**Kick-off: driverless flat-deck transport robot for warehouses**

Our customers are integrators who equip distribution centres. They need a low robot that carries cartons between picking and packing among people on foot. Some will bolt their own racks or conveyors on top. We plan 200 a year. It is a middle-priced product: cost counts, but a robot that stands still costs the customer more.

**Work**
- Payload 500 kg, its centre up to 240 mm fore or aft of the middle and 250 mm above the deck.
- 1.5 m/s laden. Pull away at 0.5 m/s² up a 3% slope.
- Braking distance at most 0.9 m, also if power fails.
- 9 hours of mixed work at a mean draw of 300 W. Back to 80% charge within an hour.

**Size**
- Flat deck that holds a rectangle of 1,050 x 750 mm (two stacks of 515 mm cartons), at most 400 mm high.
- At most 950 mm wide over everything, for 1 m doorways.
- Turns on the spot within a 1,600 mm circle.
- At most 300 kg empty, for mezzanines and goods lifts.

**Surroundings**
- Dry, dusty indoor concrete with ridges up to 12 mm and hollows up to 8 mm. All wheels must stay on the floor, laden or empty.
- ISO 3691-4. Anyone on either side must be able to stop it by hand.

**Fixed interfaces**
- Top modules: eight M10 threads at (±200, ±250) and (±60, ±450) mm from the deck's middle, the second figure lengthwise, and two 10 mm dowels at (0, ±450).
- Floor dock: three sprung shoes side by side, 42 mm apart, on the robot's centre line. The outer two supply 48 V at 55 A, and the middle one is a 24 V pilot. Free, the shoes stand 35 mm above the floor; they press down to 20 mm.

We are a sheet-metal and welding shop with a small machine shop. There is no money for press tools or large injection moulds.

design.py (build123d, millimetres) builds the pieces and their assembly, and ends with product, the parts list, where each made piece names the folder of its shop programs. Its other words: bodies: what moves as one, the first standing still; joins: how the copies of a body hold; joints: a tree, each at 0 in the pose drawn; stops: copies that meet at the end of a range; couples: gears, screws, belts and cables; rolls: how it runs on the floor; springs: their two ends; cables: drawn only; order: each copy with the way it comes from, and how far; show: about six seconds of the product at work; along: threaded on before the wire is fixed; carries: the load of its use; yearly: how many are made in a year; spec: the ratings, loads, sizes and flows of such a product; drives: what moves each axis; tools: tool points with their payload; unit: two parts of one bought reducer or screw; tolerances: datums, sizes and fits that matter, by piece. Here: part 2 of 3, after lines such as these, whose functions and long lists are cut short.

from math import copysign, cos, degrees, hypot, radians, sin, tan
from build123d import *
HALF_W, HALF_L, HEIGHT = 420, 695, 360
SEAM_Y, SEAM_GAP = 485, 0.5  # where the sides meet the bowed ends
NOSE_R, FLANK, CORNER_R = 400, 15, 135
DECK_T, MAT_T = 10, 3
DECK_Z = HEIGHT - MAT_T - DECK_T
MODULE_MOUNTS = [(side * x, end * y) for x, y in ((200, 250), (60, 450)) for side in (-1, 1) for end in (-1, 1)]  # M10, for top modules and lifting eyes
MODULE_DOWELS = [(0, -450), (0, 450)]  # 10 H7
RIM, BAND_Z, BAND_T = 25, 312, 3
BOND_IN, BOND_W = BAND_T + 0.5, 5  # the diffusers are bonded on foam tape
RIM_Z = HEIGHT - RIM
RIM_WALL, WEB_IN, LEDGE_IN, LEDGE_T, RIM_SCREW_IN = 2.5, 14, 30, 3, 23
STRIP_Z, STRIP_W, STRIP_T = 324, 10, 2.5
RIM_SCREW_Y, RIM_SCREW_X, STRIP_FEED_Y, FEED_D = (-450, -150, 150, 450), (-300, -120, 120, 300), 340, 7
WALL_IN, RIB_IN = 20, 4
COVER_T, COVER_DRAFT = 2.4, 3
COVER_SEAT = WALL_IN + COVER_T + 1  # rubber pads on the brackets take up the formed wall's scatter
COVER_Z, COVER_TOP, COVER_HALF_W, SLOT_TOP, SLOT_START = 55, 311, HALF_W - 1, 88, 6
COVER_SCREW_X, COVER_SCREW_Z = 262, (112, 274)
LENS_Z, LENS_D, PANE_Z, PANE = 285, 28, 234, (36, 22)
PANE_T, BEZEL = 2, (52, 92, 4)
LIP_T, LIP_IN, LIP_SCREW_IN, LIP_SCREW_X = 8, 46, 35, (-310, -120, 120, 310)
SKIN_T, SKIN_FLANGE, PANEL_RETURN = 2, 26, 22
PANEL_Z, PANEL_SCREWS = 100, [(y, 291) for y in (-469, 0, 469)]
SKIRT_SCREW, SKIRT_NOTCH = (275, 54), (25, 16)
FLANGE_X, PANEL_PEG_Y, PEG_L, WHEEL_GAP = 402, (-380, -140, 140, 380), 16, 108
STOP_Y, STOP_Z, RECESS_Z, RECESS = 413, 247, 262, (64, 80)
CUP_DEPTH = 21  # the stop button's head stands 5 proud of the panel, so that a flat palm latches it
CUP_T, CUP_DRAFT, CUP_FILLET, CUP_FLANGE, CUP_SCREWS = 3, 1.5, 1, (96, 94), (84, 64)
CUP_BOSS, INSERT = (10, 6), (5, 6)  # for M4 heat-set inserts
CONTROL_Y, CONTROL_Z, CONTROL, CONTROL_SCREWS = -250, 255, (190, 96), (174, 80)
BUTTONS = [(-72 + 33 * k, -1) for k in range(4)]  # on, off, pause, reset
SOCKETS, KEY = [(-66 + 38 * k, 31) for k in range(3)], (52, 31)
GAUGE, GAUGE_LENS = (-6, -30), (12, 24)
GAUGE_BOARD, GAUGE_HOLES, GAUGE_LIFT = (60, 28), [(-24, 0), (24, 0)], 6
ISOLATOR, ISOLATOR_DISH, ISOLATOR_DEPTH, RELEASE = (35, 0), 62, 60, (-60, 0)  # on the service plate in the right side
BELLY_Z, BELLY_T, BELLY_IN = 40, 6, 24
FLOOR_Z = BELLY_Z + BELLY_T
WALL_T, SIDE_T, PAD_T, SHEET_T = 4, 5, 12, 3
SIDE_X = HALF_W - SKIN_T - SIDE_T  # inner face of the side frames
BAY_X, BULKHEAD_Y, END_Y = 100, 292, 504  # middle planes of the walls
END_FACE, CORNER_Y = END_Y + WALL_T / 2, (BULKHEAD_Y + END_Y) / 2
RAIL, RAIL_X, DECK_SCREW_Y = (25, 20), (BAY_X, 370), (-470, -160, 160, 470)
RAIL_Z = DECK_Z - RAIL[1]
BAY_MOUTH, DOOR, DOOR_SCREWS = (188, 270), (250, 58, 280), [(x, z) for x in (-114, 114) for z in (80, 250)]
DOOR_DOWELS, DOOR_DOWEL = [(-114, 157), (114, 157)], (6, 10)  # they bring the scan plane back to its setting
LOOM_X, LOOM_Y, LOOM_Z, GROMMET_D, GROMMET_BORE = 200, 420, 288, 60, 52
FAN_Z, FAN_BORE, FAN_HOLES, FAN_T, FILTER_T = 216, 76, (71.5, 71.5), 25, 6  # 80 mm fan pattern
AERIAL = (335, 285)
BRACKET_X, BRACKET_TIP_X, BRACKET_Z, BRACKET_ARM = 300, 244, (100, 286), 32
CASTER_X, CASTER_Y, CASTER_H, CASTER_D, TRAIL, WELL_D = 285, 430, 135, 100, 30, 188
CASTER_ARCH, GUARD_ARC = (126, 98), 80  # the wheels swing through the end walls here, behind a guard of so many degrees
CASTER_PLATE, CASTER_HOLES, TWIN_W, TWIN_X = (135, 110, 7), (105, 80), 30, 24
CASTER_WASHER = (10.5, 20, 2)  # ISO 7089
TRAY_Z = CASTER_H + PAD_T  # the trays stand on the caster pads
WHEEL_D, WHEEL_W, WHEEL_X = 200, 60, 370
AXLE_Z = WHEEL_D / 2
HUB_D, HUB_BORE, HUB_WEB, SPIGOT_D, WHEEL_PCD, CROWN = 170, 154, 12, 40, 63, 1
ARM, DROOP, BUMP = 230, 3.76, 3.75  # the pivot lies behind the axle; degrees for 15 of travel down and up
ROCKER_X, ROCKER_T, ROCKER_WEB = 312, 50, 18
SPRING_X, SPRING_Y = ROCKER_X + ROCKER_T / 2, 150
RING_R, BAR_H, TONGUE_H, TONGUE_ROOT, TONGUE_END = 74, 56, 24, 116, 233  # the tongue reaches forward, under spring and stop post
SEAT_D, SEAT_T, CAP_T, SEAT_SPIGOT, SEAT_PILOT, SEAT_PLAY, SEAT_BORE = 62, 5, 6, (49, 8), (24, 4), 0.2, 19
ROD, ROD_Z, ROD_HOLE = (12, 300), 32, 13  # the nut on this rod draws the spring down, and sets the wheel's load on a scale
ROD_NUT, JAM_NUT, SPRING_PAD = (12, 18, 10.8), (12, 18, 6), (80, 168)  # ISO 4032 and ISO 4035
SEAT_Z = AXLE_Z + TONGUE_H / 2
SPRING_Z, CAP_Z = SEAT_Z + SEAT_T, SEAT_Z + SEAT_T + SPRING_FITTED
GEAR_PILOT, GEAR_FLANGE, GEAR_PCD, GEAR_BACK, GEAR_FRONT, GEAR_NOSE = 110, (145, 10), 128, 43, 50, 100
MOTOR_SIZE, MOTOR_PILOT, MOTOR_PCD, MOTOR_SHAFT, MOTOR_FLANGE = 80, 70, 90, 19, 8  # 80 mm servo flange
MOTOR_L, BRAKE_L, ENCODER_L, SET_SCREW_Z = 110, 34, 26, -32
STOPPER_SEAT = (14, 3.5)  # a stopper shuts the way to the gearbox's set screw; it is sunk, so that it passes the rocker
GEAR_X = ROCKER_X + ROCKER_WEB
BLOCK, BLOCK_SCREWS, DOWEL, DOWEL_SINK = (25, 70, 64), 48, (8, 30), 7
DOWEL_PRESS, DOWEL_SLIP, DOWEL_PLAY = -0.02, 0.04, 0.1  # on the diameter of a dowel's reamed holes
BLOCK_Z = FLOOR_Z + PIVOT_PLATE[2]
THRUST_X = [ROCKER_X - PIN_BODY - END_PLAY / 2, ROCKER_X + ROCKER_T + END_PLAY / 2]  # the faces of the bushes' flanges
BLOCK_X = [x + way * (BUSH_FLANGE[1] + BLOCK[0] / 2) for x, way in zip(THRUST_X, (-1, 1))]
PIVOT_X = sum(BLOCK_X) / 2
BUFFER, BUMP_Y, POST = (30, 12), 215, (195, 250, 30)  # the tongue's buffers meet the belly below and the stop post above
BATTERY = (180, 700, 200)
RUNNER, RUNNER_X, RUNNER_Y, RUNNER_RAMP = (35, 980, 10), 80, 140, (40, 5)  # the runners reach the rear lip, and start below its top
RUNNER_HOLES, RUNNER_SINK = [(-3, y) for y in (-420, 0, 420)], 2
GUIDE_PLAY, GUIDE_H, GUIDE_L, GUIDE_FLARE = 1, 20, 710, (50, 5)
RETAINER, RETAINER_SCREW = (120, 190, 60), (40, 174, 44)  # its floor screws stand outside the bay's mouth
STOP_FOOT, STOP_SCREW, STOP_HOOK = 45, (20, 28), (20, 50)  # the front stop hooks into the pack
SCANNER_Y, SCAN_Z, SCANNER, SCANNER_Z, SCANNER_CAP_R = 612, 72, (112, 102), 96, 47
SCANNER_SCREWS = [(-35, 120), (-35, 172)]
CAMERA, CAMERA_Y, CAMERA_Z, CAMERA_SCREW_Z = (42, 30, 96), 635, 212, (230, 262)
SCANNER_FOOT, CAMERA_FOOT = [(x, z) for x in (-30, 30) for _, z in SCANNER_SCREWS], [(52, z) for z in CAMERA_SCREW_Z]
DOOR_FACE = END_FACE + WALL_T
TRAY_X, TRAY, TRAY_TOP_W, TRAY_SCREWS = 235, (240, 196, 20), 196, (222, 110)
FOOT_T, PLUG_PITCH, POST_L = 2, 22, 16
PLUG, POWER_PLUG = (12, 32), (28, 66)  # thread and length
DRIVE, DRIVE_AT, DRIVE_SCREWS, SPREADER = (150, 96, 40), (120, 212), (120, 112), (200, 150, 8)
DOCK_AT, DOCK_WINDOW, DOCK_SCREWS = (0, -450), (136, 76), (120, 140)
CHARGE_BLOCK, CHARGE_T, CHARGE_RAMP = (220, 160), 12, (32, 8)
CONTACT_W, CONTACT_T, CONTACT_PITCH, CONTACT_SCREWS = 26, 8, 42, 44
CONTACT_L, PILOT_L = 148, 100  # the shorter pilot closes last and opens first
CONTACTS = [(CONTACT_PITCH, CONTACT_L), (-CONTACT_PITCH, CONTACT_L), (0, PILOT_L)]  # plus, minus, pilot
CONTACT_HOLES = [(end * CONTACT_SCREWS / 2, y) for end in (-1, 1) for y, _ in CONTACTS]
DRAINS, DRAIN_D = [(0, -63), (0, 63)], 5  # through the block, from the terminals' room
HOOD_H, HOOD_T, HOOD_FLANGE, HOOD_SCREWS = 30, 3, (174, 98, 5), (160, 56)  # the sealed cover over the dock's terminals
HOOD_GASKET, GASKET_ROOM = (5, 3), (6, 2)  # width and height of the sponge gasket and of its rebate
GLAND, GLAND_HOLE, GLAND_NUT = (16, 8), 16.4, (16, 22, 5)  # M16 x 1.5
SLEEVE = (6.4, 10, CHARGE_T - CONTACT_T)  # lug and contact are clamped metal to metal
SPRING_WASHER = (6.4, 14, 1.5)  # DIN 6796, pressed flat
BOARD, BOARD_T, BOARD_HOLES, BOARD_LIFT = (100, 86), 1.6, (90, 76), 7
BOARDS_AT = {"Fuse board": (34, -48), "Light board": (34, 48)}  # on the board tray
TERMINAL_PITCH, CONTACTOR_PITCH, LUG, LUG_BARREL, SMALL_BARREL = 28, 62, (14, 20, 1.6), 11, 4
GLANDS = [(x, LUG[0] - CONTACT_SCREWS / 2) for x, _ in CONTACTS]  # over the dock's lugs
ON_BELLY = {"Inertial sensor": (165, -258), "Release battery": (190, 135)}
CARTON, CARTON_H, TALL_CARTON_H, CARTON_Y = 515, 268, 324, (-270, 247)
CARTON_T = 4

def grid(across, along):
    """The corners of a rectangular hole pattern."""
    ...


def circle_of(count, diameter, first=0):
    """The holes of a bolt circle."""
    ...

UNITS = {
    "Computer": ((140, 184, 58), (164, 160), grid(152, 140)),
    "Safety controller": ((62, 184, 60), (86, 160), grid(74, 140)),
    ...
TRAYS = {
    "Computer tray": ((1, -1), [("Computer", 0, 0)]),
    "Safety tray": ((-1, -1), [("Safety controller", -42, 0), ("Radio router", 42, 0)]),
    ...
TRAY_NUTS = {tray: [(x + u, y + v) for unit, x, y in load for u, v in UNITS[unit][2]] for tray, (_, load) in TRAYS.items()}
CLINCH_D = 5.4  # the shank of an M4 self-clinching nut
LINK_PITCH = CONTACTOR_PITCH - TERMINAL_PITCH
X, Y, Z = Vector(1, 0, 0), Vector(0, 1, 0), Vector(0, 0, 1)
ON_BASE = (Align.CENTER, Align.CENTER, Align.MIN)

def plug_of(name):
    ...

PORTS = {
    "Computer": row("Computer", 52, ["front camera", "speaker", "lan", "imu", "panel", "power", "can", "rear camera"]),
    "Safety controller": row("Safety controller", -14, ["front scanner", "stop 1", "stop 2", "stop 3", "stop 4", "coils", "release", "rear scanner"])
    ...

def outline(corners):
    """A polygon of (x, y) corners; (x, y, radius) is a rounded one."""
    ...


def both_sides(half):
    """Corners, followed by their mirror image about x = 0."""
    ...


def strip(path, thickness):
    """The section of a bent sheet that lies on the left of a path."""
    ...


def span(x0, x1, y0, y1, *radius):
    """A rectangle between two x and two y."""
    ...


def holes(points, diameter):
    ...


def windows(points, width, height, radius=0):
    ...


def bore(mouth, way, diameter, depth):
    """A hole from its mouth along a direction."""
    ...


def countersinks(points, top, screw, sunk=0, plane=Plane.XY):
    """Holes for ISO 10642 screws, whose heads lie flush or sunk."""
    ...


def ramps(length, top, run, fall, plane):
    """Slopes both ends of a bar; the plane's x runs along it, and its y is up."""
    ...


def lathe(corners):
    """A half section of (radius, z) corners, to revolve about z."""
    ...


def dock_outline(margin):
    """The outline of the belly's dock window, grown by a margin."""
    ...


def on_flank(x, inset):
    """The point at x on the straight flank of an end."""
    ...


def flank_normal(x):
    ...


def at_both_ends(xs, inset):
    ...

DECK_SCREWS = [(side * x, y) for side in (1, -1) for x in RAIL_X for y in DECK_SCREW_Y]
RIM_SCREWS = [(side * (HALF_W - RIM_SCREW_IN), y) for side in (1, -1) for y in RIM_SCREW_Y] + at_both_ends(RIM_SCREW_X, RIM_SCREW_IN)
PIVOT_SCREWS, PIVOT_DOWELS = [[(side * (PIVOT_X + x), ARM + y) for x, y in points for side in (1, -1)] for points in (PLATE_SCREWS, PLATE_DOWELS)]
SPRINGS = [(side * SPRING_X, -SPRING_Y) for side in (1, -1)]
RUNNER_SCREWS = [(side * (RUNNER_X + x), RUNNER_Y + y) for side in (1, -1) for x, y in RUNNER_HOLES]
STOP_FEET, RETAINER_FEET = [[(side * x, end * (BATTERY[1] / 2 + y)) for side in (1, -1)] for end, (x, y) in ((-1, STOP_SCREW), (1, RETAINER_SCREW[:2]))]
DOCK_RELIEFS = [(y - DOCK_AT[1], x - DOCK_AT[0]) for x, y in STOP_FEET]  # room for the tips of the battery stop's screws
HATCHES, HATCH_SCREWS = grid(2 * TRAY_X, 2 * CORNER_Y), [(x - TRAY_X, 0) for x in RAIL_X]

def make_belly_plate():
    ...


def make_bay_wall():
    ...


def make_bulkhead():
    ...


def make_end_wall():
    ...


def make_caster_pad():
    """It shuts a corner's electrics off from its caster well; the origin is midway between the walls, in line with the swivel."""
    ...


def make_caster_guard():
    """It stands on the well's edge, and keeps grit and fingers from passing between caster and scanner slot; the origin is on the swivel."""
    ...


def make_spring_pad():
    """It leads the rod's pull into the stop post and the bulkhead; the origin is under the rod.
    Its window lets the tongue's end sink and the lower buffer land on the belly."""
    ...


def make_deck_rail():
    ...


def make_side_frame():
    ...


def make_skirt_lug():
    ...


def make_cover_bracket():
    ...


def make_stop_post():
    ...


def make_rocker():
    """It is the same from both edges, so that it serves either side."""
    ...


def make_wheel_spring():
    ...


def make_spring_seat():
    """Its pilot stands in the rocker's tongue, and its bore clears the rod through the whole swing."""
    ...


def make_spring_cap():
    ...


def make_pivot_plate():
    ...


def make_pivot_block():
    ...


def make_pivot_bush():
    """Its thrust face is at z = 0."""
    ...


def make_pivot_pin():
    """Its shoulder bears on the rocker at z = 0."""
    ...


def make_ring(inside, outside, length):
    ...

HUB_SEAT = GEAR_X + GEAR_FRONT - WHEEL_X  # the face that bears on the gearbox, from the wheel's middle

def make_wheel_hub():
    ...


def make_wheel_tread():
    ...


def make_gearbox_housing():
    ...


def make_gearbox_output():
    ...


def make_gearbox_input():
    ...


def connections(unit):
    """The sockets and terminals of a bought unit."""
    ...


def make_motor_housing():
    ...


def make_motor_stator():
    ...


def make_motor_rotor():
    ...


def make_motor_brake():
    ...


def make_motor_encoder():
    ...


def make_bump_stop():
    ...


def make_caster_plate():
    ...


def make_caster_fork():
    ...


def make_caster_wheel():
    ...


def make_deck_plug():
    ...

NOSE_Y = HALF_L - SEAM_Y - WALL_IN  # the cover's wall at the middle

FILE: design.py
def make_sensor_bezel():
    """Its front follows the inside of the cover; y = 0 is the flat seat of the panes."""
    inside, middle = NOSE_R - WALL_IN - COVER_T, (LENS_Z + PANE_Z) / 2 + 2
    with BuildPart() as bezel:
        with BuildSketch(Plane.XZ):
            with Locations((0, middle)):
                RectangleRounded(*BEZEL[:2], 6)
            holes([(0, LENS_Z)], LENS_D - 6)
            windows([(0, PANE_Z)], PANE[0] - 6, PANE[1] - 6, 2)
        extrude(amount=BEZEL[2], both=True)
        with Locations((0, 0.6 - inside, middle)):
            Cylinder(inside, 2 * BEZEL[1], mode=Mode.INTERSECT)
        with BuildSketch(Plane.XZ):
            with Locations((0, LENS_Z)):
                Circle(LENS_D / 2)
            with Locations((0, PANE_Z)):
                RectangleRounded(*PANE, 3.5)
        extrude(amount=-1, mode=Mode.SUBTRACT)
    return bezel.part


def make_round_window():
    with BuildPart() as pane:
        Cylinder(LENS_D / 2 - 0.3, PANE_T, align=ON_BASE)
    return pane.part


def make_square_window():
    with BuildPart() as pane:
        with BuildSketch():
            RectangleRounded(PANE[0] - 0.6, PANE[1] - 0.6, 3.2)
        extrude(amount=PANE_T)
    return pane.part


def make_bay_door():
    with BuildPart() as door:
        with BuildSketch(Plane.XZ):
            add(span(-DOOR[0] / 2, DOOR[0] / 2, *DOOR[1:], 8))
            holes(DOOR_SCREWS, 5)
            holes(DOOR_DOWELS[:1], DOOR_DOWEL[0] + DOWEL_SLIP)
            with Locations(DOOR_DOWELS[1]):
                SlotCenterToCenter(2, DOOR_DOWEL[0] + 0.2, mode=Mode.SUBTRACT)
            holes(SCANNER_FOOT + CAMERA_FOOT, 4)
            windows([(-35, 240)], 90, 26, 12)  # hand hold
        extrude(amount=-WALL_T)
    return door.part


def make_scanner_bracket():
    cheek, reach, middle = SCANNER[0] / 2 + SHEET_T, SCANNER_Y - DOOR_FACE, sum(z for _, z in SCANNER_SCREWS) / 2
    with BuildPart() as bracket:
        section = strip([(-cheek, reach - 20), (-cheek, 0, 2 * SHEET_T), (cheek, 0, 2 * SHEET_T), (cheek, reach - 20)], SHEET_T)
        extrude(Plane.XY.offset(middle) * section, 40, both=True)
        with BuildSketch(Plane.YZ):
            (y, low), (_, high) = SCANNER_SCREWS
            with Locations((reach + y, low)):
                Circle(2.75)
            with Locations((reach + y, high)):
                SlotCenterToCenter(4, 5.5)  # levels the scan plane
        extrude(amount=cheek, both=True, mode=Mode.SUBTRACT)
        for x, z in SCANNER_FOOT:
            bore((x, 0, z), Y, 5, SHEET_T)
    return bracket.part


def make_camera_bracket():
    reach, web = CAMERA_Y - DOOR_FACE, 28
    with BuildPart() as bracket:
        section = strip([(66, 0), (web, 0, 2 * SHEET_T), (web, reach - SHEET_T, SHEET_T), (-18, reach - SHEET_T)], -SHEET_T)
        extrude(Plane.XY.offset(sum(CAMERA_SCREW_Z) / 2) * section, 26, both=True)
        for x, z in CAMERA_FOOT:
            bore((x, 0, z), Y, 5, SHEET_T)
        for z in CAMERA_SCREW_Z:
            bore((0, reach, z), -Y, 4.5, SHEET_T)
    return bracket.part


def make_safety_laser_scanner():
    """It hangs upside down, so that its window lies in the slot; the origin is on the floor under the mirror."""
    half = SCANNER[0] / 2
    with BuildPart() as scanner:
        extrude(Plane.XY.offset(SCANNER_Z) * outline(both_sides([(half, -half, 6), (half, half, 50)])), SCANNER[1])
        chamfer(scanner.edges().group_by(Axis.Z)[-1], 3)
        revolve(lathe([(0, SCANNER_Z), (38, SCANNER_Z), (45, SCAN_Z - 15), (SCANNER_CAP_R, SCAN_Z - 15), (SCANNER_CAP_R, SCAN_Z - 22, 3),
                       (0, SCAN_Z - 22)]))
        for side in (1, -1):
            for y, z in SCANNER_SCREWS:
                bore((side * half, y, z), -side * X, 5, 9)
        connections("Safety laser scanner")
    return scanner.part


def make_depth_camera():
    with BuildPart() as camera:
        extrude(Plane.XZ * span(-CAMERA[0] / 2, CAMERA[0] / 2, CAMERA_Z, CAMERA_Z + CAMERA[2], 8), -CAMERA[1])
        for x, z, d in ((0, LENS_Z, 16), (-8, PANE_Z, 11), (8, PANE_Z, 11)):  # projector, colour and infrared lenses
            bore((x, CAMERA[1], z), -Y, d, 3)
        for z in CAMERA_SCREW_Z:
            bore((0, 0, z), Y, 4, 9)
        connections("Depth camera")
    return camera.part


# The sides; the origin of panel and skirt is on the floor under the middle of their outer face
def make_side_panel():
    bend, relief = 2 * SKIN_T, 3 * SKIN_T
    with BuildPart() as panel:
        returns = strip([(-PANEL_RETURN, -SEAM_Y), (0, -SEAM_Y, bend), (0, SEAM_Y, bend), (-PANEL_RETURN, SEAM_Y)], SKIN_T)
        extrude(Plane.XY.offset(PANEL_Z + relief) * returns, COVER_TOP - PANEL_Z - relief)
        chamfer(panel.edges().group_by(Axis.X)[0].group_by(Axis.Z)[-1], 6)  # swings in under the rim
        extrude(Plane.XZ * strip([(-SKIN_FLANGE, PANEL_Z), (0, PANEL_Z, bend), (0, PANEL_Z + relief)], SKIN_T), SEAM_Y - relief, both=True)
        with BuildSketch(Plane.YZ):
            with Locations((-STOP_Y, RECESS_Z), (STOP_Y, RECESS_Z)):
                RectangleRounded(*RECESS, 6)
            with Locations((CONTROL_Y, CONTROL_Z)):
                RectangleRounded(CONTROL[0] + 2, CONTROL[1] + 2, 5)
            with Locations(*PANEL_SCREWS):
                Circle(3.3)
        extrude(amount=-SKIN_T, mode=Mode.SUBTRACT)
        with BuildSketch(Plane.XY.offset(PANEL_Z)):
            add(span(-2 * SKIN_FLANGE, -14, -WHEEL_GAP, WHEEL_GAP, 5))
            with Locations(*[(FLANGE_X - HALF_W, y) for y in PANEL_PEG_Y]):
                SlotCenterToCenter(4, 5, rotation=90)
        extrude(amount=SKIN_T, mode=Mode.SUBTRACT)
    return panel.part


def make_side_skirt():
    low, bend = BELLY_Z - SKIN_T, 2 * SKIN_T
    with BuildPart() as skirt:
        extrude(Plane.XZ * strip([(-SKIN_FLANGE, low), (0, low, bend), (0, PANEL_Z, bend), (-SKIN_FLANGE, PANEL_Z)], SKIN_T), SEAM_Y, both=True)
        extrude(span(-2 * SKIN_FLANGE, -14, -WHEEL_GAP, WHEEL_GAP, 5), PANEL_Z, mode=Mode.SUBTRACT)
        extrude(Plane.YZ * span(SEAM_Y - SKIRT_NOTCH[0], HALF_L, 0, low + SKIRT_NOTCH[1], 3), -SKIN_FLANGE, mode=Mode.SUBTRACT)
        for end in (-1, 1):
            bore((0, end * SKIRT_SCREW[0], SKIRT_SCREW[1]), -X, 6.6, SKIN_T)
        for y in PANEL_PEG_Y:
            bore((FLANGE_X - HALF_W, y, PANEL_Z), -Z, 4, SKIN_T)
    return skirt.part


def make_stop_cup():
    """Its mouth is at z = 0, and its floor toward -z."""
    with BuildPart() as cup:
        with BuildSketch():
            RectangleRounded(*CUP_FLANGE, 6)
        extrude(amount=-CUP_T)
        with BuildSketch():
            RectangleRounded(RECESS[0] + 2 * CUP_T, RECESS[1] + 2 * CUP_T, 6 + CUP_T)
        extrude(amount=-CUP_DEPTH - CUP_T, taper=CUP_DRAFT)
        root = max(cup.faces().filter_by(Axis.Z).sort_by(Axis.Z)[1].inner_wires(), key=lambda wire: wire.length)
        fillet(root.edges(), CUP_FILLET)
        fillet(cup.edges().group_by(Axis.Z)[0], CUP_T + CUP_FILLET)
        with BuildSketch():
            RectangleRounded(*RECESS, 6)
        extrude(amount=-CUP_DEPTH, taper=CUP_DRAFT, mode=Mode.SUBTRACT)
        fillet(cup.edges(Select.LAST).group_by(Axis.Z)[0], CUP_FILLET)
        with BuildSketch(), Locations(*grid(*CUP_SCREWS)):
            Circle(CUP_BOSS[0] / 2)
        extrude(amount=-CUP_BOSS[1], taper=CUP_DRAFT)
        for x, y in grid(*CUP_SCREWS):
            bore((x, y, 0), -Z, INSERT[0], CUP_BOSS[1])
        bore((0, STOP_Z - RECESS_Z, -CUP_DEPTH), -Z, 22.3, CUP_T)  # IEC 60947-5-1, 22 mm
    return cup.part


def make_control_plate():
    with BuildPart() as plate:
        with BuildSketch():
            RectangleRounded(*CONTROL, 4)
            holes(grid(*CONTROL_SCREWS), 4.5)
            holes(BUTTONS + SOCKETS + [KEY], 19.2)
            windows([GAUGE], *GAUGE_LENS, 2)
            holes([(GAUGE[0] + x, GAUGE[1] + y) for x, y in GAUGE_HOLES], 4.2)
        extrude(amount=SKIN_T)
    return plate.part


def make_service_plate():
    with BuildPart() as plate:
        with BuildSketch():
            RectangleRounded(*CONTROL, 4)
            holes(grid(*CONTROL_SCREWS) + [(ISOLATOR[0] + x, ISOLATOR[1] + y) for x, y in grid(*FAN_HOLES)], 4.5)
            holes([ISOLATOR], ISOLATOR_DISH + 2)
            holes([RELEASE], 19.2)
        extrude(amount=SKIN_T)
    return plate.part


def make_gauge_lens():
    with BuildPart() as lens:
        with BuildSketch():
            RectangleRounded(GAUGE_LENS[0] - 0.2, GAUGE_LENS[1] - 0.2, 1.9)
        extrude(amount=SKIN_T)
    return lens.part


def make_charge_block():
    """Its sliding face is at z = 0, and x runs along the robot."""
    with BuildPart() as block:
        with BuildSketch():
            Rectangle(*CHARGE_BLOCK)
            holes(CONTACT_HOLES + DOCK_RELIEFS, SLEEVE[1] + 0.2)
            holes(DRAINS, DRAIN_D)
        extrude(amount=-CHARGE_T)
        ramps(CHARGE_BLOCK[0], 0, *CHARGE_RAMP, Plane.XZ)
        with BuildSketch():
            for y, length in CONTACTS:
                with Locations((0, y)):
                    RectangleRounded(length + 1, CONTACT_W + 1, 6.5)
        extrude(amount=-CONTACT_T, mode=Mode.SUBTRACT)
        countersinks(grid(*DOCK_SCREWS), 0, 6, RUNNER_SINK)
    return block.part


def contact_bar(length):
    with BuildPart() as contact:
        with BuildSketch():
            RectangleRounded(length, CONTACT_W, 6)
            holes([(end * CONTACT_SCREWS / 2, 0) for end in (-1, 1)], 6)
        extrude(amount=CONTACT_T)
    return contact.part


def make_charge_contact():
    return contact_bar(CONTACT_L)


def make_pilot_contact():
    return contact_bar(PILOT_L)


def make_terminal_cover():
    """Its flange seats on the belly at z = 0, and so limits the gasket's squeeze."""
    with BuildPart() as cover:
        with BuildSketch():
            RectangleRounded(*HOOD_FLANGE[:2], 12)
            holes(grid(*HOOD_SCREWS), 5)
        extrude(amount=HOOD_FLANGE[2])
        extrude(dock_outline(HOOD_T), HOOD_H)
        fillet(cover.edges().group_by(Axis.Z)[-1], HOOD_T)
        extrude(dock_outline(0), HOOD_H - HOOD_T, mode=Mode.SUBTRACT)
        extrude(dock_outline(GASKET_ROOM[0]), GASKET_ROOM[1], mode=Mode.SUBTRACT)
        for x, y in GLANDS:
            bore((x, y, HOOD_H), -Z, GLAND_HOLE, HOOD_T)
    return cover.part


def make_terminal_gasket():
    """It is drawn at its free thickness."""
    with BuildPart() as gasket:
        with BuildSketch():
            add(dock_outline(HOOD_GASKET[0]))
            add(dock_outline(0), mode=Mode.SUBTRACT)
        extrude(amount=HOOD_GASKET[1])
    return gasket.part


def make_cable_gland():
    thread, length = GLAND
    with BuildPart() as gland:
        add(make_nut(10, 19, 3.5))
        revolve(lathe([(5, -length), (thread / 2, -length), (thread / 2, 0), (7.6, 0), (7.6, 5.5), (10.6, 5.5), (10.6, 19), (7.6, 25), (5, 25)]))
    return gland.part


def make_stop_button():
    with BuildPart() as button:
        revolve(lathe([(0, -13), (11, -13), (11, 0), (15, 0), (15, 10), (11, 12), (11, 18), (20, 19), (20, 30, 4), (0, 32)]))
    return button.part


def make_stop_contacts():
    with BuildPart() as block:
        with BuildSketch():
            RectangleRounded(40, 30, 3)
        extrude(amount=42)
        bore((0, 0, 0), Z, 22, 12)
    return block.part


def make_panel_fitting(thread, length, head, height):
    """A switch, socket or aerial for one round hole; z = 0 is the panel's face."""
    with BuildPart() as fitting:
        revolve(lathe([(0, -length), (thread / 2 - 2, -length), (thread / 2 - 2, -14), (thread / 2, -14), (thread / 2, 0), (head / 2, 0), (head / 2, 2, 1),
                       (head / 2 - 3, 2), (head / 2 - 3.5, height, 0.5), (0, height)]))
    return fitting.part


def make_key_switch():
    with BuildPart() as switch:
        add(make_panel_fitting(19, 28, 22, 3))
        with Locations((0, 0, 3)):
            Box(2, 9, 12, mode=Mode.SUBTRACT)
    return switch.part


# Battery bay
def make_battery_pack():
    rear = BATTERY[1] / 2
    with BuildPart() as pack:
        Box(*BATTERY, align=ON_BASE)
        fillet(pack.edges().filter_by(Axis.Y), 4)
        with Locations((0, 0, BATTERY[2])):
            Box(BATTERY[0] - 60, BATTERY[1] - 40, 8, mode=Mode.SUBTRACT)
        with Locations((0, rear + 12, 150)):
            Box(56, 24, 26)  # keyed two-pole plug, 175 A
        handle = strip([(62, rear), (62, rear + 50, 16), (-62, rear + 50, 16), (-62, rear)], 10)
        extrude(Plane.XY.offset(95) * handle, 12)
        for x in (-RETAINER_SCREW[0], RETAINER_SCREW[0]):
            bore((x, rear, RETAINER_SCREW[2] - RUNNER[2]), -Y, 6, 10)
        low, deep = STOP_HOOK[1] - RUNNER[2] - 1.5, STOP_HOOK[0] + 4 - rear  # the funnel that the front stop hooks into
        funnel = outline([(-rear, low - 5), (8 - rear, low), (deep, low), (deep, low + 10), (-rear, low + 14)])
        extrude(Plane.YZ * funnel, RETAINER[0] / 2 + 5, both=True, mode=Mode.SUBTRACT)
        connections("Battery pack")
    return pack.part


GUIDE_FACE = BATTERY[0] / 2 + GUIDE_PLAY - RUNNER_X
GUIDE_EDGE = [(GUIDE_FACE + GUIDE_FLARE[1], -GUIDE_L / 2), (GUIDE_FACE, GUIDE_FLARE[0] - GUIDE_L / 2),
              (GUIDE_FACE, GUIDE_L / 2 - GUIDE_FLARE[0]), (GUIDE_FACE + GUIDE_FLARE[1], GUIDE_L / 2)]


def make_battery_runner():
    """Both ends are ramped and flared, so that it serves either side."""
    with BuildPart() as runner:
        Box(*RUNNER, align=ON_BASE)
        extrude(outline(GUIDE_EDGE + [(RUNNER[0] / 2, GUIDE_L / 2), (RUNNER[0] / 2, -GUIDE_L / 2)]), GUIDE_H)
        ramps(RUNNER[1], RUNNER[2], *RUNNER_RAMP, Plane.YZ)
        countersinks(RUNNER_HOLES, RUNNER[2], 6, RUNNER_SINK)
    return runner.part


def make_battery_stop():
    reach, high = STOP_HOOK
    with BuildPart() as stop:
        extrude(Plane.YZ * strip([(-reach, high), (0, high, WALL_T), (0, 0, 2 * WALL_T), (STOP_FOOT, 0)], WALL_T), RETAINER[0] / 2, both=True)
        for x in (-STOP_SCREW[0], STOP_SCREW[0]):
            bore((x, STOP_SCREW[1], 0), Z, 7, WALL_T)
    return stop.part


def make_battery_retainer():
    with BuildPart() as angle:
        extrude(Plane.YZ * strip([(0, RETAINER[2]), (0, 0, 2 * WALL_T), (RETAINER[1], 0)], WALL_T), RETAINER[0] / 2, both=True)
        for x in (-RETAINER_SCREW[0], RETAINER_SCREW[0]):
            bore((x, RETAINER_SCREW[1], 0), Z, 7, WALL_T)
            bore((x, 0, RETAINER_SCREW[2]), Y, 7, WALL_T)
    return angle.part


# Electrics
def make_tray(name):
    foot, top, high = TRAY[0] / 2, TRAY_TOP_W / 2 - SHEET_T, TRAY[2] - SHEET_T
    with BuildPart() as tray:
        section = strip(both_sides([(-foot, 0), (-top, 0, 2 * SHEET_T), (-top, high, SHEET_T)]), SHEET_T)
        extrude(Plane.XZ * section, TRAY[1] / 2, both=True)
        with BuildSketch():
            with Locations(*grid(*TRAY_SCREWS)):
                Circle(3.5)
            with Locations(*TRAY_NUTS[name]):
                Circle(CLINCH_D / 2)
            if name == "Board tray":
                with Locations(*[(x + u, y + v) for x, y in BOARDS_AT.values() for u, v in grid(*BOARD_HOLES)]):
                    Circle(2.1)
        extrude(amount=TRAY[2], mode=Mode.SUBTRACT)
    return tray.part


def make_computer_tray():
    return make_tray("Computer tray")


def make_safety_tray():
    return make_tray("Safety tray")


def make_board_tray():
    return make_tray("Board tray")


def make_power_tray():
    return make_tray("Power tray")


def make_heat_spreader():
    with BuildPart() as plate:
        with BuildSketch():
            RectangleRounded(*SPREADER[:2], 8)
            holes(grid(*DRIVE_SCREWS), 6)
        extrude(amount=SPREADER[2])
    return plate.part


def make_busbar():
    with BuildPart() as link:
        with BuildSketch():
            SlotCenterToCenter(LINK_PITCH, 18)
            holes([(-LINK_PITCH / 2, 0), (LINK_PITCH / 2, 0)], 7)
        extrude(amount=SHEET_T)
    return link.part


def make_board(size, mounts):
    with BuildPart() as board:
        with BuildSketch():
            Rectangle(*size)
            holes(mounts, 3.2)
        extrude(amount=BOARD_T)
    return board.part


def make_fuse_board():
    return make_board(BOARD, grid(*BOARD_HOLES))


def make_light_board():
    return make_board(BOARD, grid(*BOARD_HOLES))


def make_gauge_board():
    return make_board(GAUGE_BOARD, GAUGE_HOLES)


def make_unit(name, grooves=()):
    """A bought unit in its case, on a foot; grooves: where its cooling fins are parted."""
    case, foot, mounts = UNITS[name]
    with BuildPart() as unit:
        with BuildSketch():
            RectangleRounded(*foot, 4)
            holes(mounts, 4.5)
        extrude(amount=FOOT_T)
        with BuildSketch():
            RectangleRounded(*case[:2], 3)
        extrude(amount=case[2])
        for x in grooves:
            with Locations((x, 0, case[2])):
                Box(5, case[1], 20, mode=Mode.SUBTRACT)
        connections(name)
    return unit.part


def make_contactor():
    case, foot, mounts = UNITS["Contactor"]
    with BuildPart() as contactor:
        with BuildSketch():
            SlotOverall(*foot)
            holes(mounts, 4.5)
        extrude(amount=FOOT_T)
        revolve(lathe([(0, 0), (case[0] / 2, 0), (case[0] / 2, case[2], 2), (0, case[2])]))
        for y in (-1, 1):
            bore((0, y * TERMINAL_PITCH / 2, case[2]), -Z, 6, 12)
        connections("Contactor")
    return contactor.part


def make_servo_drive():
    with BuildPart() as drive:
        with BuildSketch():
            RectangleRounded(DRIVE[0], DRIVE_SCREWS[1] + 16, 4)
            holes(grid(*DRIVE_SCREWS), 4.5)
        extrude(amount=4)
        Box(*DRIVE, align=ON_BASE)
        chamfer(drive.edges().group_by(Axis.Z)[-1], 3)
        connections("Servo drive")
    return drive.part


def wall_box(hole=4.5):
    """The 80 mm frame that fan, filter, speaker and isolator share."""
    with BuildSketch() as frame:
        RectangleRounded(80, 80, 4)
        holes(grid(*FAN_HOLES), hole)
    return frame.sketch


def make_fan():
    with BuildPart() as fan:
        extrude(wall_box(), FAN_T)
        bore((0, 0, 0), Z, FAN_BORE, FAN_T)
        Cylinder(16, 23, align=ON_BASE)
        with Locations((0, 0, 12)), PolarLocations(26.5, 7):
            Box(23, 18, 1.5, rotation=(50, 0, 0))
    return fan.part


def make_fan_filter():
    with BuildPart() as guard:
        with BuildSketch():
            add(wall_box())
            windows([(x, 0) for x in range(-27, 28, 9)], 7, 64)
        extrude(amount=FILTER_T)
    return guard.part


def make_speaker():
    with BuildPart() as speaker:
        extrude(wall_box(), FAN_T)
        revolve(lathe([(0, FAN_T), (35, FAN_T), (10, 12), (0, 16)]), mode=Mode.SUBTRACT)
    return speaker.part


def make_isolator_switch():
    """It stands behind its plate, with the handle sunk in a dish; z = 0 is the plate's back."""
    with BuildPart() as switch:
        extrude(wall_box(4), -10)
        Cylinder(ISOLATOR_DISH / 2 + 4, ISOLATOR_DEPTH, align=(Align.CENTER, Align.CENTER, Align.MAX))
        with BuildSketch():
            Circle(ISOLATOR_DISH / 2)
            SlotOverall(48, 14, mode=Mode.SUBTRACT)
        extrude(amount=-22, mode=Mode.SUBTRACT)
        bore((16, -7, -8), Y, 7, 14)  # for a padlock
        connections("Isolator switch")
    return switch.part


def make_grommet():
    seat, lip, wall = GROMMET_D / 2, GROMMET_D / 2 + 2, WALL_T / 2
    with BuildPart() as grommet:
        revolve(lathe([(GROMMET_BORE / 2, -wall - 2), (lip, -wall - 2), (lip, -wall), (seat, -wall), (seat, wall), (lip, wall), (lip, wall + 2),
                       (GROMMET_BORE / 2, wall + 2)]))
    return grommet.part


def make_lead_bush():
    with BuildPart() as bush:
        revolve(lathe([(2.2, -RIM_WALL), (FEED_D / 2, -RIM_WALL), (FEED_D / 2, 0), (FEED_D / 2 + 1, 0), (FEED_D / 2 + 1, 2), (3, 10), (2.2, 10)]))
    return bush.part


def make_plug(d, length):
    with BuildPart() as plug:
        revolve(lathe([(0, -5), (d / 2, -5), (d / 2, 0), (d / 2 + 1.5, 0), (d / 2 + 1.5, d), (d / 2 + 0.5, d), (d / 2 - 1, length), (0, length)]))
    return plug.part


def make_carton(height):
    with BuildPart() as carton:
        Box(CARTON, CARTON, height, align=ON_BASE)
        chamfer(carton.edges(), 2)
        with Locations((0, 0, CARTON_T)):
            Box(CARTON - 2 * CARTON_T, CARTON - 2 * CARTON_T, height - 2 * CARTON_T, align=ON_BASE, mode=Mode.SUBTRACT)
        with Locations((0, 0, height)):
            Box(CARTON - 2 * CARTON_T, 1, 2 * CARTON_T, mode=Mode.SUBTRACT)  # where the flaps meet
    return carton.part


# Fasteners: head diameter, head height and key size
CAP_HEADS = {6: (10, 6, 5), 8: (13, 8, 6), 10: (16, 10, 8)}  # ISO 4762
BUTTON_HEADS = {3: (5.7, 1.65, 2), 4: (7.6, 2.2, 2.5), 5: (9.5, 2.75, 3), 6: (10.5, 3.3, 4), 10: (17.5, 5.5, 6)}  # ISO 7380
SUNK_HEADS = {4: (8.96, 2.48, 2.5), 6: (13.44, 3.72, 4), 8: (17.92, 4.96, 5)}  # ISO 10642


def make_screw(standard, d, length):
    head, high, key = {"ISO4762": CAP_HEADS, "ISO7380": BUTTON_HEADS, "ISO10642": SUNK_HEADS}[standard][d]
    crown = {"ISO4762": [(d / 2, 0), (head / 2, 0), (head / 2, high), (0, high)],
             "ISO7380": [(d / 2, 0), (head / 2, 0), (head / 2, 0.2 * high), (0.25 * head, high), (0, high)],
             "ISO10642": [(d / 2, -high), (head / 2, 0), (0, 0)]}[standard]
    with BuildPart() as screw:
        revolve(lathe([(0, -length), (d / 2, -length), *crown]))
        with BuildSketch(Plane.XY.offset(crown[-1][1])):
            RegularPolygon(key / 2, 6, major_radius=False)
        extrude(amount=-0.6 * high, mode=Mode.SUBTRACT)
    return screw.part


def make_nut(d, flats, height):
    with BuildPart() as nut:
        with BuildSketch():
            RegularPolygon(flats / 2, 6, major_radius=False)
            Circle(d / 2, mode=Mode.SUBTRACT)
        extrude(amount=height)
    return nut.part


def make_clinch_nut():
    with BuildPart() as nut:
        revolve(lathe([(2, -0.9), (CLINCH_D / 2, -0.9), (CLINCH_D / 2, 0), (3.95, 0), (3.95, 2), (2, 2)]))
    return nut.part


def make_stud(d, length):
    with BuildPart() as stud:
        with BuildSketch():
            Circle(d / 2)
        extrude(amount=length)
    return stud.part


def make_dowel(d, length):
    with BuildPart() as dowel:
        Cylinder(d / 2, length, align=ON_BASE)
        chamfer(dowel.edges().filter_by(GeomType.CIRCLE), d / 10)
    return dowel.part


def make_cable_lug(barrel=LUG_BARREL):
    with BuildPart() as lug:
        with BuildSketch():
            with Locations((LUG[0] / 2, 0)):
                SlotCenterToCenter(LUG[0], 13)
            holes([(0, 0)], 6.4)
        extrude(amount=LUG[2])
        with Locations((LUG[0], 0, 0)):
            Cylinder(barrel / 2, LUG[1], align=ON_BASE)
    return lug.part


# Where every copy stands. Left comes before right, and front before rear.
def at(x, y, z, up=Z, along=None):
    up = Vector(up)
    return Plane((x, y, z), x_dir=along or (X if abs(up.Z) > 0.5 else Z.cross(up)), z_dir=up).location


def on(frames, points=((0, 0),), z=0, flip=False):
    """Places at points of each frame; flip turns them over."""
    return [frame * Pos(x, y, z) * Rot(180 * flip, 0, 0) for frame in frames for x, y in points]


def facing(frames, points, y, way=Y):
    """Places at (x, z) points of each frame, on its upright plane at y."""
    return [frame * at(x, y, z, way) for frame in frames for x, z in points]


def axles(x, y=0):
    return [at(side * x, y, AXLE_Z, side * X, Y) for side in SIDES]


def sides(x, z=0):
    return [at(side * x, 0, z, along=side * X) for side in SIDES]


def ends(y, z=0):
    return [at(0, end * y, z, along=end * X) for end in ENDS]


def uprights(x, y, z, up=Z):
    return [at(side * x, y, z, up) for side in SIDES]


SIDES, ENDS = (1, -1), (-1, 1)
CORNERS = [(side, end) for end in ENDS for side in SIDES]
ROBOT = [Location()]
CASTERS = [at(side * CASTER_X, end * CASTER_Y, 0) for side, end in CORNERS]
MOTORS, PIVOTS = axles(GEAR_X - GEAR_BACK), axles(0, ARM)
CUPS = [at(side * SIDE_X, end * STOP_Y, RECESS_Z, side * X) for side, end in CORNERS]
CONTROLS = [at(HALF_W - SKIN_T, CONTROL_Y, CONTROL_Z, X)]
GAUGES = on(CONTROLS, [GAUGE])
SERVICE = [at(SKIN_T - HALF_W, -CONTROL_Y, CONTROL_Z, -X)]  # the service plate fills the right side's window
DOCK, HOOD = [at(*DOCK_AT, BELLY_Z - CHARGE_T, -Z, Y)], [at(*DOCK_AT, FLOOR_Z)]
SPREADERS = [at(side * (BAY_X + WALL_T / 2), *DRIVE_AT, side * X, Y) for side in SIDES]
TRAY_AT = {name: at(side * TRAY_X, end * CORNER_Y, TRAY_Z) for name, ((side, end), _) in TRAYS.items()}
BOARDS = on([TRAY_AT["Board tray"]], BOARDS_AT.values(), TRAY[2] + BOARD_LIFT)
VENTS = [at(side * LOOM_X, end * END_FACE, FAN_Z, end * Y) for side, end in CORNERS]
FANS, AERIALS = VENTS[:1] + VENTS[2:], uprights(AERIAL[0], -END_FACE, AERIAL[1], -Y)  # the fans blow in; the air leaves by the motors
PACK_ENDS, STOP_AT = ends(BATTERY[1] / 2, FLOOR_Z), [(0, STOP_Z - RECESS_Z)]
GATES = {(wall, side, end): at(side * x, end * y, LOOM_Z, way) for wall, x, y, way in
         (("bulkhead", LOOM_X, BULKHEAD_Y, Y), ("end", LOOM_X, END_Y, Y), ("bay", BAY_X, LOOM_Y, X)) for side, end in CORNERS}
PANE_Y = SEAM_Y + NOSE_Y - COVER_T - 0.6

PLACES = {
    "Belly plate": [at(0, 0, BELLY_Z)],
    "Bay wall": uprights(BAY_X, 0, 0),
    "Bulkhead": [at(0, end * BULKHEAD_Y, 0, along=side * X) for side, end in CORNERS],
    "End wall": ends(END_Y),
    "Caster pad": [at(side * CASTER_X, end * CORNER_Y, CASTER_H + PAD_T / 2, side * end * Z, side * X) for side, end in CORNERS],
    "Caster guard": [caster * Pos(0, 0, FLOOR_Z) * Rot(0, 0, end * 90 - GUARD_ARC / 2) for caster, (_, end) in zip(CASTERS, CORNERS)],
    "Spring pad": on(ROBOT, SPRINGS, FLOOR_Z),
    "Deck rail": [place for x in RAIL_X for place in uprights(x, 0, RAIL_Z)],
    "Side frame": sides(SIDE_X),
    "Skirt lug": [at(side * (SIDE_X + SIDE_T / 2), end * SKIRT_SCREW[0], 0, along=end * X) for side, end in CORNERS],
    "Cover bracket": [frame * Rot(0, turn, 0) for frame in ends(SEAM_Y, sum(BRACKET_Z) / 2) for turn in (0, 180)],
    "Stop post": [at(side * SPRING_X, 0, 0, along=-X) for side in SIDES],
    "Grommet": list(GATES.values()),

    "Caster plate": CASTERS,
    "Caster fork": CASTERS,
    "Caster wheel": [caster * at(side * TWIN_X, TRAIL, CASTER_D / 2, side * X) for caster in CASTERS for side in SIDES],
    "Caster washer": on(CASTERS, grid(*CASTER_HOLES), CASTER_H - CASTER_PLATE[2], True),
    "Caster screw, thread lock": on(CASTERS, grid(*CASTER_HOLES), CASTER_H - CASTER_PLATE[2] - CASTER_WASHER[2], True),

    "Rocker": axles(ROCKER_X),
    "Pivot pin": on(PIVOTS, z=ROCKER_X),
    "Pivot bush": on(PIVOTS, z=THRUST_X[0], flip=True) + on(PIVOTS, z=THRUST_X[1]),
    "Pivot block": [place for x in BLOCK_X for place in uprights(x, ARM, BLOCK_Z)],
    "Pivot plate": uprights(PIVOT_X, ARM, FLOOR_Z),
    "Pivot dowel": on(ROBOT, PIVOT_DOWELS, BLOCK_Z + DOWEL_SINK - DOWEL[1]),
    "Pivot screw, thread lock": on(ROBOT, PIVOT_SCREWS, BELLY_Z, True),
    "Gearbox housing": axles(GEAR_X),
    "Gearbox output": axles(GEAR_X),
    "Gearbox input": axles(GEAR_X),
    "Gearbox bearing": axles(GEAR_X + 1.1) + axles(GEAR_X + 18.9),
    "Gearbox seal": axles(GEAR_X + 39),
    "Hub set screw, thread lock": facing(axles(GEAR_X), [(0, SET_SCREW_Z)], MOTOR_SHAFT / 2 + 5),
    "Gearbox stopper": facing(axles(GEAR_X), [(0, SET_SCREW_Z)], GEAR_PILOT / 2 - STOPPER_SEAT[1]),
    "Gearbox screw, thread lock": on(axles(GEAR_X), circle_of(6, GEAR_PCD), GEAR_FLANGE[1]),
    "Motor housing": MOTORS,
    "Motor stator": on(MOTORS, z=-MOTOR_L / 2),
    "Motor rotor": MOTORS,
    "Motor bearing": on(MOTORS, z=-14) + on(MOTORS, z=2 - MOTOR_L),
    "Motor brake": on(MOTORS, z=-MOTOR_L),
    "Motor encoder": on(MOTORS, z=-MOTOR_L - BRAKE_L),
    "Motor screw, thread lock": on(MOTORS, circle_of(4, MOTOR_PCD, 45), -MOTOR_FLANGE, True),
    "Wheel hub": axles(WHEEL_X),
    "Wheel tread": axles(WHEEL_X),
    "Wheel screw, thread lock": on(axles(WHEEL_X), circle_of(6, WHEEL_PCD), HUB_SEAT + HUB_WEB),
    "Bump stop": [place for way in (1, -1) for place in uprights(SPRING_X, -BUMP_Y, AXLE_Z + way * TONGUE_H / 2, way * Z)],
    "Spring seat": on(ROBOT, SPRINGS, SEAT_Z),
    "Wheel spring": on(ROBOT, SPRINGS, SPRING_Z),
    "Spring cap": on(ROBOT, SPRINGS, CAP_Z + CAP_T, True),
    "Spring rod, thread lock": on(ROBOT, SPRINGS, ROD_Z + ROD[1]),
    "Preload nut": on(ROBOT, SPRINGS, CAP_Z + CAP_T),
    "Jam nut": on(ROBOT, SPRINGS, BELLY_Z, True) + on(ROBOT, SPRINGS, CAP_Z + CAP_T + ROD_NUT[2]),

    "Battery pack": [at(0, 0, FLOOR_Z + RUNNER[2])],
    "Battery runner": [at(side * RUNNER_X, RUNNER_Y, FLOOR_Z, along=side * X) for side in SIDES],
    "Runner screw": on(ROBOT, RUNNER_SCREWS, FLOOR_Z + RUNNER[2] - RUNNER_SINK),
    "Battery stop": PACK_ENDS[:1],
    "Battery retainer": PACK_ENDS[1:],
    "Retainer screw, thread lock": on(ROBOT, STOP_FEET + RETAINER_FEET, FLOOR_Z + WALL_T)
    + facing(PACK_ENDS[1:], [(side * RETAINER_SCREW[0], RETAINER_SCREW[2]) for side in SIDES], WALL_T),
    "Heat spreader": SPREADERS,
    "Servo drive": on(SPREADERS, z=SPREADER[2]),
    "Drive screw, thread lock": on(SPREADERS, grid(*DRIVE_SCREWS), SPREADER[2] + 4),
    **{name: [place] for name, place in TRAY_AT.items()},
    "Clinch nut": [place for tray, points in TRAY_NUTS.items() for place in on([TRAY_AT[tray]], points, TRAY[2] - SHEET_T, True)],
    "Tray screw, thread lock": on(TRAY_AT.values(), grid(*TRAY_SCREWS), SHEET_T),
    **{unit: [TRAY_AT[tray] * Pos(x, y, TRAY[2]) for tray, (_, load) in TRAYS.items() for name, x, y in load if name == unit] for unit in UNITS},
    **{unit: on(ROBOT, [point], FLOOR_Z) for unit, point in ON_BELLY.items()},
    "Fuse board": BOARDS[:1],
    "Light board": BOARDS[1:],
    "Board standoff": on(BOARDS, grid(*BOARD_HOLES), -BOARD_LIFT - SHEET_T),
    "Board screw": on(BOARDS, grid(*BOARD_HOLES), BOARD_T),
    "Fan": FANS,
    "Fan filter": on(FANS, z=FAN_T),
    "Fan screw": on(FANS, grid(*FAN_HOLES), FAN_T + FILTER_T),
    "Speaker": VENTS[1:2],
    "Speaker screw": on(VENTS[1:2], grid(*FAN_HOLES), FAN_T),
    "Aerial": AERIALS,
    "Wall nut": on(AERIALS, z=-WALL_T, flip=True),

    "Stop cup": CUPS,
    "Cup insert": on(CUPS, grid(*CUP_SCREWS)),
    "Cup screw": on(CUPS, grid(*CUP_SCREWS), SIDE_T),
    "Stop legend": on(CUPS, STOP_AT, -CUP_DEPTH),
    "Emergency stop button": on(CUPS, STOP_AT, 1 - CUP_DEPTH),
    "Stop contacts": on(CUPS, STOP_AT, -CUP_DEPTH - CUP_T, True),
    "Control plate": CONTROLS,
    "Control screw, thread lock": on(CONTROLS + SERVICE, grid(*CONTROL_SCREWS), SKIN_T),
    "Push button": on(CONTROLS, BUTTONS[:3], SKIN_T),
    "Reset button": on(CONTROLS, BUTTONS[3:], SKIN_T),
    "Service socket": on(CONTROLS, SOCKETS, SKIN_T),
    "Key switch": on(CONTROLS, [KEY], SKIN_T),
    "Panel nut": on(CONTROLS, BUTTONS + SOCKETS + [KEY], flip=True) + on(SERVICE, [RELEASE], flip=True),
    "Gauge lens": GAUGES,
    "Gauge standoff": on(GAUGES, GAUGE_HOLES, SKIN_T, True),
    "Gauge board": on(GAUGES, z=-GAUGE_LIFT - BOARD_T),
    "Gauge screw": on(GAUGES, GAUGE_HOLES, -GAUGE_LIFT - BOARD_T, True),
    "Service plate": SERVICE,
    "Isolator switch": on(SERVICE, [ISOLATOR]),
    "Isolator screw, thread lock": on(on(SERVICE, [ISOLATOR]), grid(*FAN_HOLES), SKIN_T),
    "Brake release switch": on(SERVICE, [RELEASE], SKIN_T),
    "Charge block": DOCK,
    "Charge block screw, thread lock": on(DOCK, grid(*DOCK_SCREWS), -RUNNER_SINK),
    "Charge contact": on(DOCK, [(0, y) for y, _ in CONTACTS[:2]], -CONTACT_T),
    "Pilot contact": on(DOCK, z=-CONTACT_T),
    "Contact sleeve": on(DOCK, CONTACT_HOLES, -CHARGE_T),
    "Charge lug": on(DOCK, CONTACT_HOLES[:2], -CHARGE_T, True),
    "Contact washer": on(DOCK, CONTACT_HOLES[3:], -CHARGE_T, True),
    "Terminal cover": HOOD,
    "Terminal gasket": HOOD,
    "Cable gland": on(HOOD, GLANDS, HOOD_H),
    "Gland nut": on(HOOD, GLANDS, HOOD_H - HOOD_T, True),
    "Terminal cover screw, thread lock": on(HOOD, grid(*HOOD_SCREWS), HOOD_FLANGE[2]),

    "Bay door": ends(END_FACE),
    "Door dowel": facing(ends(END_FACE), DOOR_DOWELS, -WALL_T),
    "Door screw, thread lock": facing(ends(DOOR_FACE), DOOR_SCREWS, 0),
    "Scanner bracket": ends(DOOR_FACE),
    "Camera bracket": ends(DOOR_FACE),
    "Bracket screw, thread lock": facing(ends(DOOR_FACE), SCANNER_FOOT + CAMERA_FOOT, SHEET_T),
    "Safety laser scanner": ends(SCANNER_Y),
    "Scanner screw, thread lock": [frame * at(side * (SCANNER[0] / 2 + SHEET_T), y, z, side * X)
                                   for frame in ends(SCANNER_Y) for side in SIDES for y, z in SCANNER_SCREWS],
    "Depth camera": ends(CAMERA_Y),
    "Camera screw, thread lock": facing(ends(CAMERA_Y), [(0, z) for z in CAMERA_SCREW_Z], -SHEET_T, -Y),

    "Deck plate": [at(0, 0, DECK_Z)],
    "Deck screw, thread lock": on(ROBOT, DECK_SCREWS, DECK_Z + DECK_T),
    "Deck hatch": on(ROBOT, HATCHES, DECK_Z),
    "Hatch seal": on(ROBOT, HATCHES, DECK_Z + DECK_T / 2),
    "Mount stopper": on(ROBOT, MODULE_MOUNTS, DECK_Z + DECK_T),
    "Dowel hole stopper": on(ROBOT, MODULE_DOWELS, DECK_Z + DECK_T),
    "Hatch screw, thread lock": on(on(ROBOT, HATCHES), HATCH_SCREWS, DECK_Z + DECK_T),
    "Deck mat": [at(0, 0, DECK_Z + DECK_T)],
    **{name: sides(HALF_W) for name in ("Side rim", "Side light strip", "Side diffuser", "Side panel", "Side skirt")},
    **{name: ends(SEAM_Y) for name in ("End rim", "End light strip", "End diffuser", "End cover")},
    "Side tape": sides(HALF_W, BAND_Z) + sides(HALF_W, RIM_Z - BOND_W),
    "End tape": ends(SEAM_Y, BAND_Z) + ends(SEAM_Y, RIM_Z - BOND_W),
    "Lead bush": [at(side * (HALF_W - WEB_IN), STRIP_FEED_Y, STRIP_Z, -side * X) for side in SIDES] + facing(ends(HALF_L), [(0, STRIP_Z)], -WEB_IN, -Y),
    "Rim screw, thread lock": on(ROBOT, RIM_SCREWS, DECK_Z - LEDGE_T, True),
    **{name: [frame * at(*on_flank(side * COVER_SCREW_X, inset), z, flank_normal(side)) for z in COVER_SCREW_Z for frame in ends(SEAM_Y) for side in SIDES]
       for name, inset in (("Cover pad", COVER_SEAT), ("Cover screw", WALL_IN))},
    "Sensor bezel": ends(PANE_Y),
    "Round window": facing(ends(PANE_Y), [(0, LENS_Z)], 0),
    "Square window": facing(ends(PANE_Y), [(0, PANE_Z)], 0),
    "Lower skirt": ends(SEAM_Y, FLOOR_Z),
    "Lower skirt screw": on(ROBOT, at_both_ends(LIP_SCREW_X, LIP_SCREW_IN), FLOOR_Z + LIP_T),
    "Panel screw, thread lock": [frame * at(0, y, z, X) for frame in sides(HALF_W) for y, z in PANEL_SCREWS],
    "Panel peg": on(sides(FLANGE_X), [(0, y) for y in PANEL_PEG_Y], PANEL_Z - SKIN_T),
    "Skirt screw, thread lock": [frame * at(0, end * SKIRT_SCREW[0], SKIRT_SCREW[1], X) for frame in sides(HALF_W) for end in ENDS],
    "Carton": [at(0, CARTON_Y[0], HEIGHT), at(0, CARTON_Y[0], HEIGHT + CARTON_H), at(0, CARTON_Y[1], HEIGHT + TALL_CARTON_H, along=Y)],
    "Tall carton": [at(0, CARTON_Y[1], HEIGHT, along=Y)],
}
# The contactors' terminals: to the drives, two for a busbar, two for the busbar that the isolator feeds, and from the dock
TERMINALS = on(PLACES["Contactor"], [(0, -TERMINAL_PITCH / 2), (0, TERMINAL_PITCH / 2)], UNITS["Contactor"][0][2])
ON_LINKS = on(TERMINALS[1:5], z=SHEET_T)
PLACES["Busbar"] = [terminal * Pos(0, LINK_PITCH / 2) * Rot(0, 0, 90) for terminal in TERMINALS[1:5:2]]
PLACES["Cable lug"] = TERMINALS[:1] + ON_LINKS[2:] + TERMINALS[5:]
PLACES["Small lug"] = ON_LINKS[:1] + on(DOCK, CONTACT_HOLES[2:3], -CHARGE_T, True)
PLACES["Terminal washer"] = ON_LINKS[1:2] + on(PLACES["Cable lug"] + PLACES["Small lug"][:1], z=LUG[2])
PLACES["Dock washer"] = on(DOCK, CONTACT_HOLES, -CHARGE_T - LUG[2], True)
PLACES["Terminal screw"], PLACES["Contact screw"] = [on(PLACES[name], z=SPRING_WASHER[2]) for name in ("Terminal washer", "Dock washer")]
PLACES["Unit screw, thread lock"] = [place for unit in UNITS for place in on(PLACES[unit], UNITS[unit][2], FOOT_T)]
PLACES["Motor plug"], PLACES["Motor power plug"], PLACES["Plug"], PLACES["Power plug"] = [
    [place * at(*mouth, way) for unit, ports in PORTS.items() if unit.startswith("Motor") == moving
     for place in PLACES[unit] for name, (mouth, way) in ports.items() if plug_of(name) == size]
    for moving in (True, False) for size in (PLUG, POWER_PLUG)]

SCREWS = {
    "Caster screw, thread lock": ("ISO4762", 10, 20), "Terminal cover screw, thread lock": ("ISO7380", 4, 10),
    "Pivot screw, thread lock": ("ISO7380", 10, 40), "Motor screw, thread lock": ("ISO4762", 6, 20),
    **dict.fromkeys(["Gearbox screw, thread lock", "Wheel screw, thread lock"], ("ISO4762", 8, 25)),
    **dict.fromkeys(["Deck screw, thread lock", "Hatch screw, thread lock"], ("ISO10642", 8, 25)),
    **dict.fromkeys(["Runner screw", "Lower skirt screw"], ("ISO10642", 6, 14)),
    "Charge block screw, thread lock": ("ISO10642", 6, 20), "Cup screw": ("ISO10642", 4, 10),
    **dict.fromkeys(["Contact screw", "Terminal screw"], ("ISO7380", 6, 14)),
    "Tray screw, thread lock": ("ISO7380", 6, 12), "Retainer screw, thread lock": ("ISO7380", 6, 10),
    **dict.fromkeys(["Rim screw, thread lock", "Cover screw", "Scanner screw, thread lock"], ("ISO7380", 5, 10)),
    **dict.fromkeys(["Panel screw, thread lock", "Skirt screw, thread lock"], ("ISO7380", 5, 8)),
    **dict.fromkeys(["Door screw, thread lock", "Bracket screw, thread lock", "Unit screw, thread lock", "Isolator screw, thread lock"], ("ISO7380", 4, 8)),
    "Control screw, thread lock": ("ISO7380", 4, 6), "Camera screw, thread lock": ("ISO7380", 4, 10), "Drive screw, thread lock": ("ISO7380", 4, 16),
    "Speaker screw": ("ISO7380", 4, 30), "Fan screw": ("ISO7380", 4, 35),
    **dict.fromkeys(["Board screw", "Gauge screw"], ("ISO7380", 3, 6)),
}


def placed(name, piece=None):
    """Every copy of a piece; a screw is built from its entry in SCREWS."""
    piece = piece or make_screw(*SCREWS[name])
    return [place * piece for place in PLACES[name]]


if __name__ == "__main__":
    assembly = Compound(children=[
        *placed("Belly plate", make_belly_plate()),  # Belly plate
        *placed("Bay wall", make_bay_wall()),  # Bay wall
        *placed("Bulkhead", make_bulkhead()),  # Bulkhead
        *placed("End wall", make_end_wall()),  # End wall
        *placed("Caster pad", make_caster_pad()),  # Caster pad
        *placed("Caster guard", make_caster_guard()),  # Caster guard
        *placed("Spring pad", make_spring_pad()),  # Spring pad
        *placed("Deck rail", make_deck_rail()),  # Deck rail
        *placed("Side frame", make_side_frame()),  # Side frame
        *placed("Skirt lug", make_skirt_lug()),  # Skirt lug
        *placed("Cover bracket", make_cover_bracket()),  # Cover bracket
        *placed("Stop post", make_stop_post()),  # Stop post
        *placed("Grommet", make_grommet()),  # Grommet
        *placed("Caster plate", make_caster_plate()),  # Caster plate
        *placed("Caster fork", make_caster_fork()),  # Caster fork
        *placed("Caster wheel", make_caster_wheel()),  # Caster wheel
        *placed("Caster washer", make_ring(*CASTER_WASHER)),  # Caster washer
        *placed("Caster screw, thread lock"),  # Caster screw, thread lock
        *placed("Rocker", make_rocker()),  # Rocker
        *placed("Pivot bush", make_pivot_bush()),  # Pivot bush
        *placed("Pivot block", make_pivot_block()),  # Pivot block
        *placed("Pivot plate", make_pivot_plate()),  # Pivot plate
        *placed("Pivot pin", make_pivot_pin()),  # Pivot pin
        *placed("Pivot dowel", make_dowel(*DOWEL)),  # Pivot dowel
        *placed("Pivot screw, thread lock"),  # Pivot screw, thread lock
        *placed("Gearbox housing", make_gearbox_housing()),  # Gearbox housing
        *placed("Gearbox output", make_gearbox_output()),  # Gearbox output
        *placed("Gearbox input", make_gearbox_input()),  # Gearbox input
        *placed("Gearbox bearing", make_ring(50, 80, 16)),  # Gearbox bearing
        *placed("Gearbox seal", make_ring(78, 92, 7)),  # Gearbox seal
        *placed("Hub set screw, thread lock", make_stud(5, -5)),  # Hub set screw, thread lock
        *placed("Gearbox stopper", make_deck_plug()),  # Gearbox stopper
        *placed("Gearbox screw, thread lock"),  # Gearbox screw, thread lock
        *placed("Motor housing", make_motor_housing()),  # Motor housing
        *placed("Motor stator", make_motor_stator()),  # Motor stator
        *placed("Motor rotor", make_motor_rotor()),  # Motor rotor
        *placed("Motor bearing", make_ring(20, 42, 12)),  # Motor bearing
        *placed("Motor brake", make_motor_brake()),  # Motor brake
        *placed("Motor encoder", make_motor_encoder()),  # Motor encoder
        *placed("Motor screw, thread lock"),  # Motor screw, thread lock
        *placed("Wheel hub", make_wheel_hub()),  # Wheel hub
        *placed("Wheel tread", make_wheel_tread()),  # Wheel tread
        *placed("Wheel screw, thread lock"),  # Wheel screw, thread lock
        *placed("Bump stop", make_bump_stop()),  # Bump stop
        *placed("Spring seat", make_spring_seat()),  # Spring seat
        *placed("Wheel spring", make_wheel_spring()),  # Wheel spring
        *placed("Spring cap", make_spring_cap()),  # Spring cap
        *placed("Spring rod, thread lock", make_stud(ROD[0], -ROD[1])),  # Spring rod, thread lock
        *placed("Preload nut", make_nut(*ROD_NUT)),  # Preload nut
        *placed("Jam nut", make_nut(*JAM_NUT)),  # Jam nut
        *placed("Battery pack", make_battery_pack()),  # Battery pack
        *placed("Battery runner", make_battery_runner()),  # Battery runner
        *placed("Runner screw"),  # Runner screw
        *placed("Battery stop", make_battery_stop()),  # Battery stop
        *placed("Battery retainer", make_battery_retainer()),  # Battery retainer
        *placed("Retainer screw, thread lock"),  # Retainer screw, thread lock
        *placed("Heat spreader", make_heat_spreader()),  # Heat spreader
        *placed("Servo drive", make_servo_drive()),  # Servo drive
        *placed("Drive screw, thread lock"),  # Drive screw, thread lock
        *placed("Computer tray", make_computer_tray()),  # Computer tray
        *placed("Safety tray", make_safety_tray()),  # Safety tray
        *placed("Board tray", make_board_tray()),  # Board tray
        *placed("Power tray", make_power_tray()),  # Power tray
        *placed("Clinch nut", make_clinch_nut()),  # Clinch nut
        *placed("Tray screw, thread lock"),  # Tray screw, thread lock
        *placed("Computer", make_unit("Computer", range(-60, 40, 8))),  # Computer
        *placed("Safety controller", make_unit("Safety controller")),  # Safety controller
        *placed("Radio router", make_unit("Radio router")),  # Radio router
        *placed("Converter", make_unit("Converter", (-20, -12))),  # Converter
        *placed("Contactor", make_contactor()),  # Contactor
        *placed("Main fuse", make_unit("Main fuse")),  # Main fuse
        *placed("Branch fuse", make_unit("Branch fuse")),  # Branch fuse
        *placed("Drive fuses", make_unit("Drive fuses")),  # Drive fuses
        *placed("Precharge resistor", make_unit("Precharge resistor")),  # Precharge resistor
        *placed("Negative bus", make_unit("Negative bus")),  # Negative bus
        *placed("Inertial sensor", make_unit("Inertial sensor")),  # Inertial sensor
        *placed("Release battery", make_unit("Release battery")),  # Release battery
        *placed("Fuse board", make_fuse_board()),  # Fuse board
        *placed("Light board", make_light_board()),  # Light board
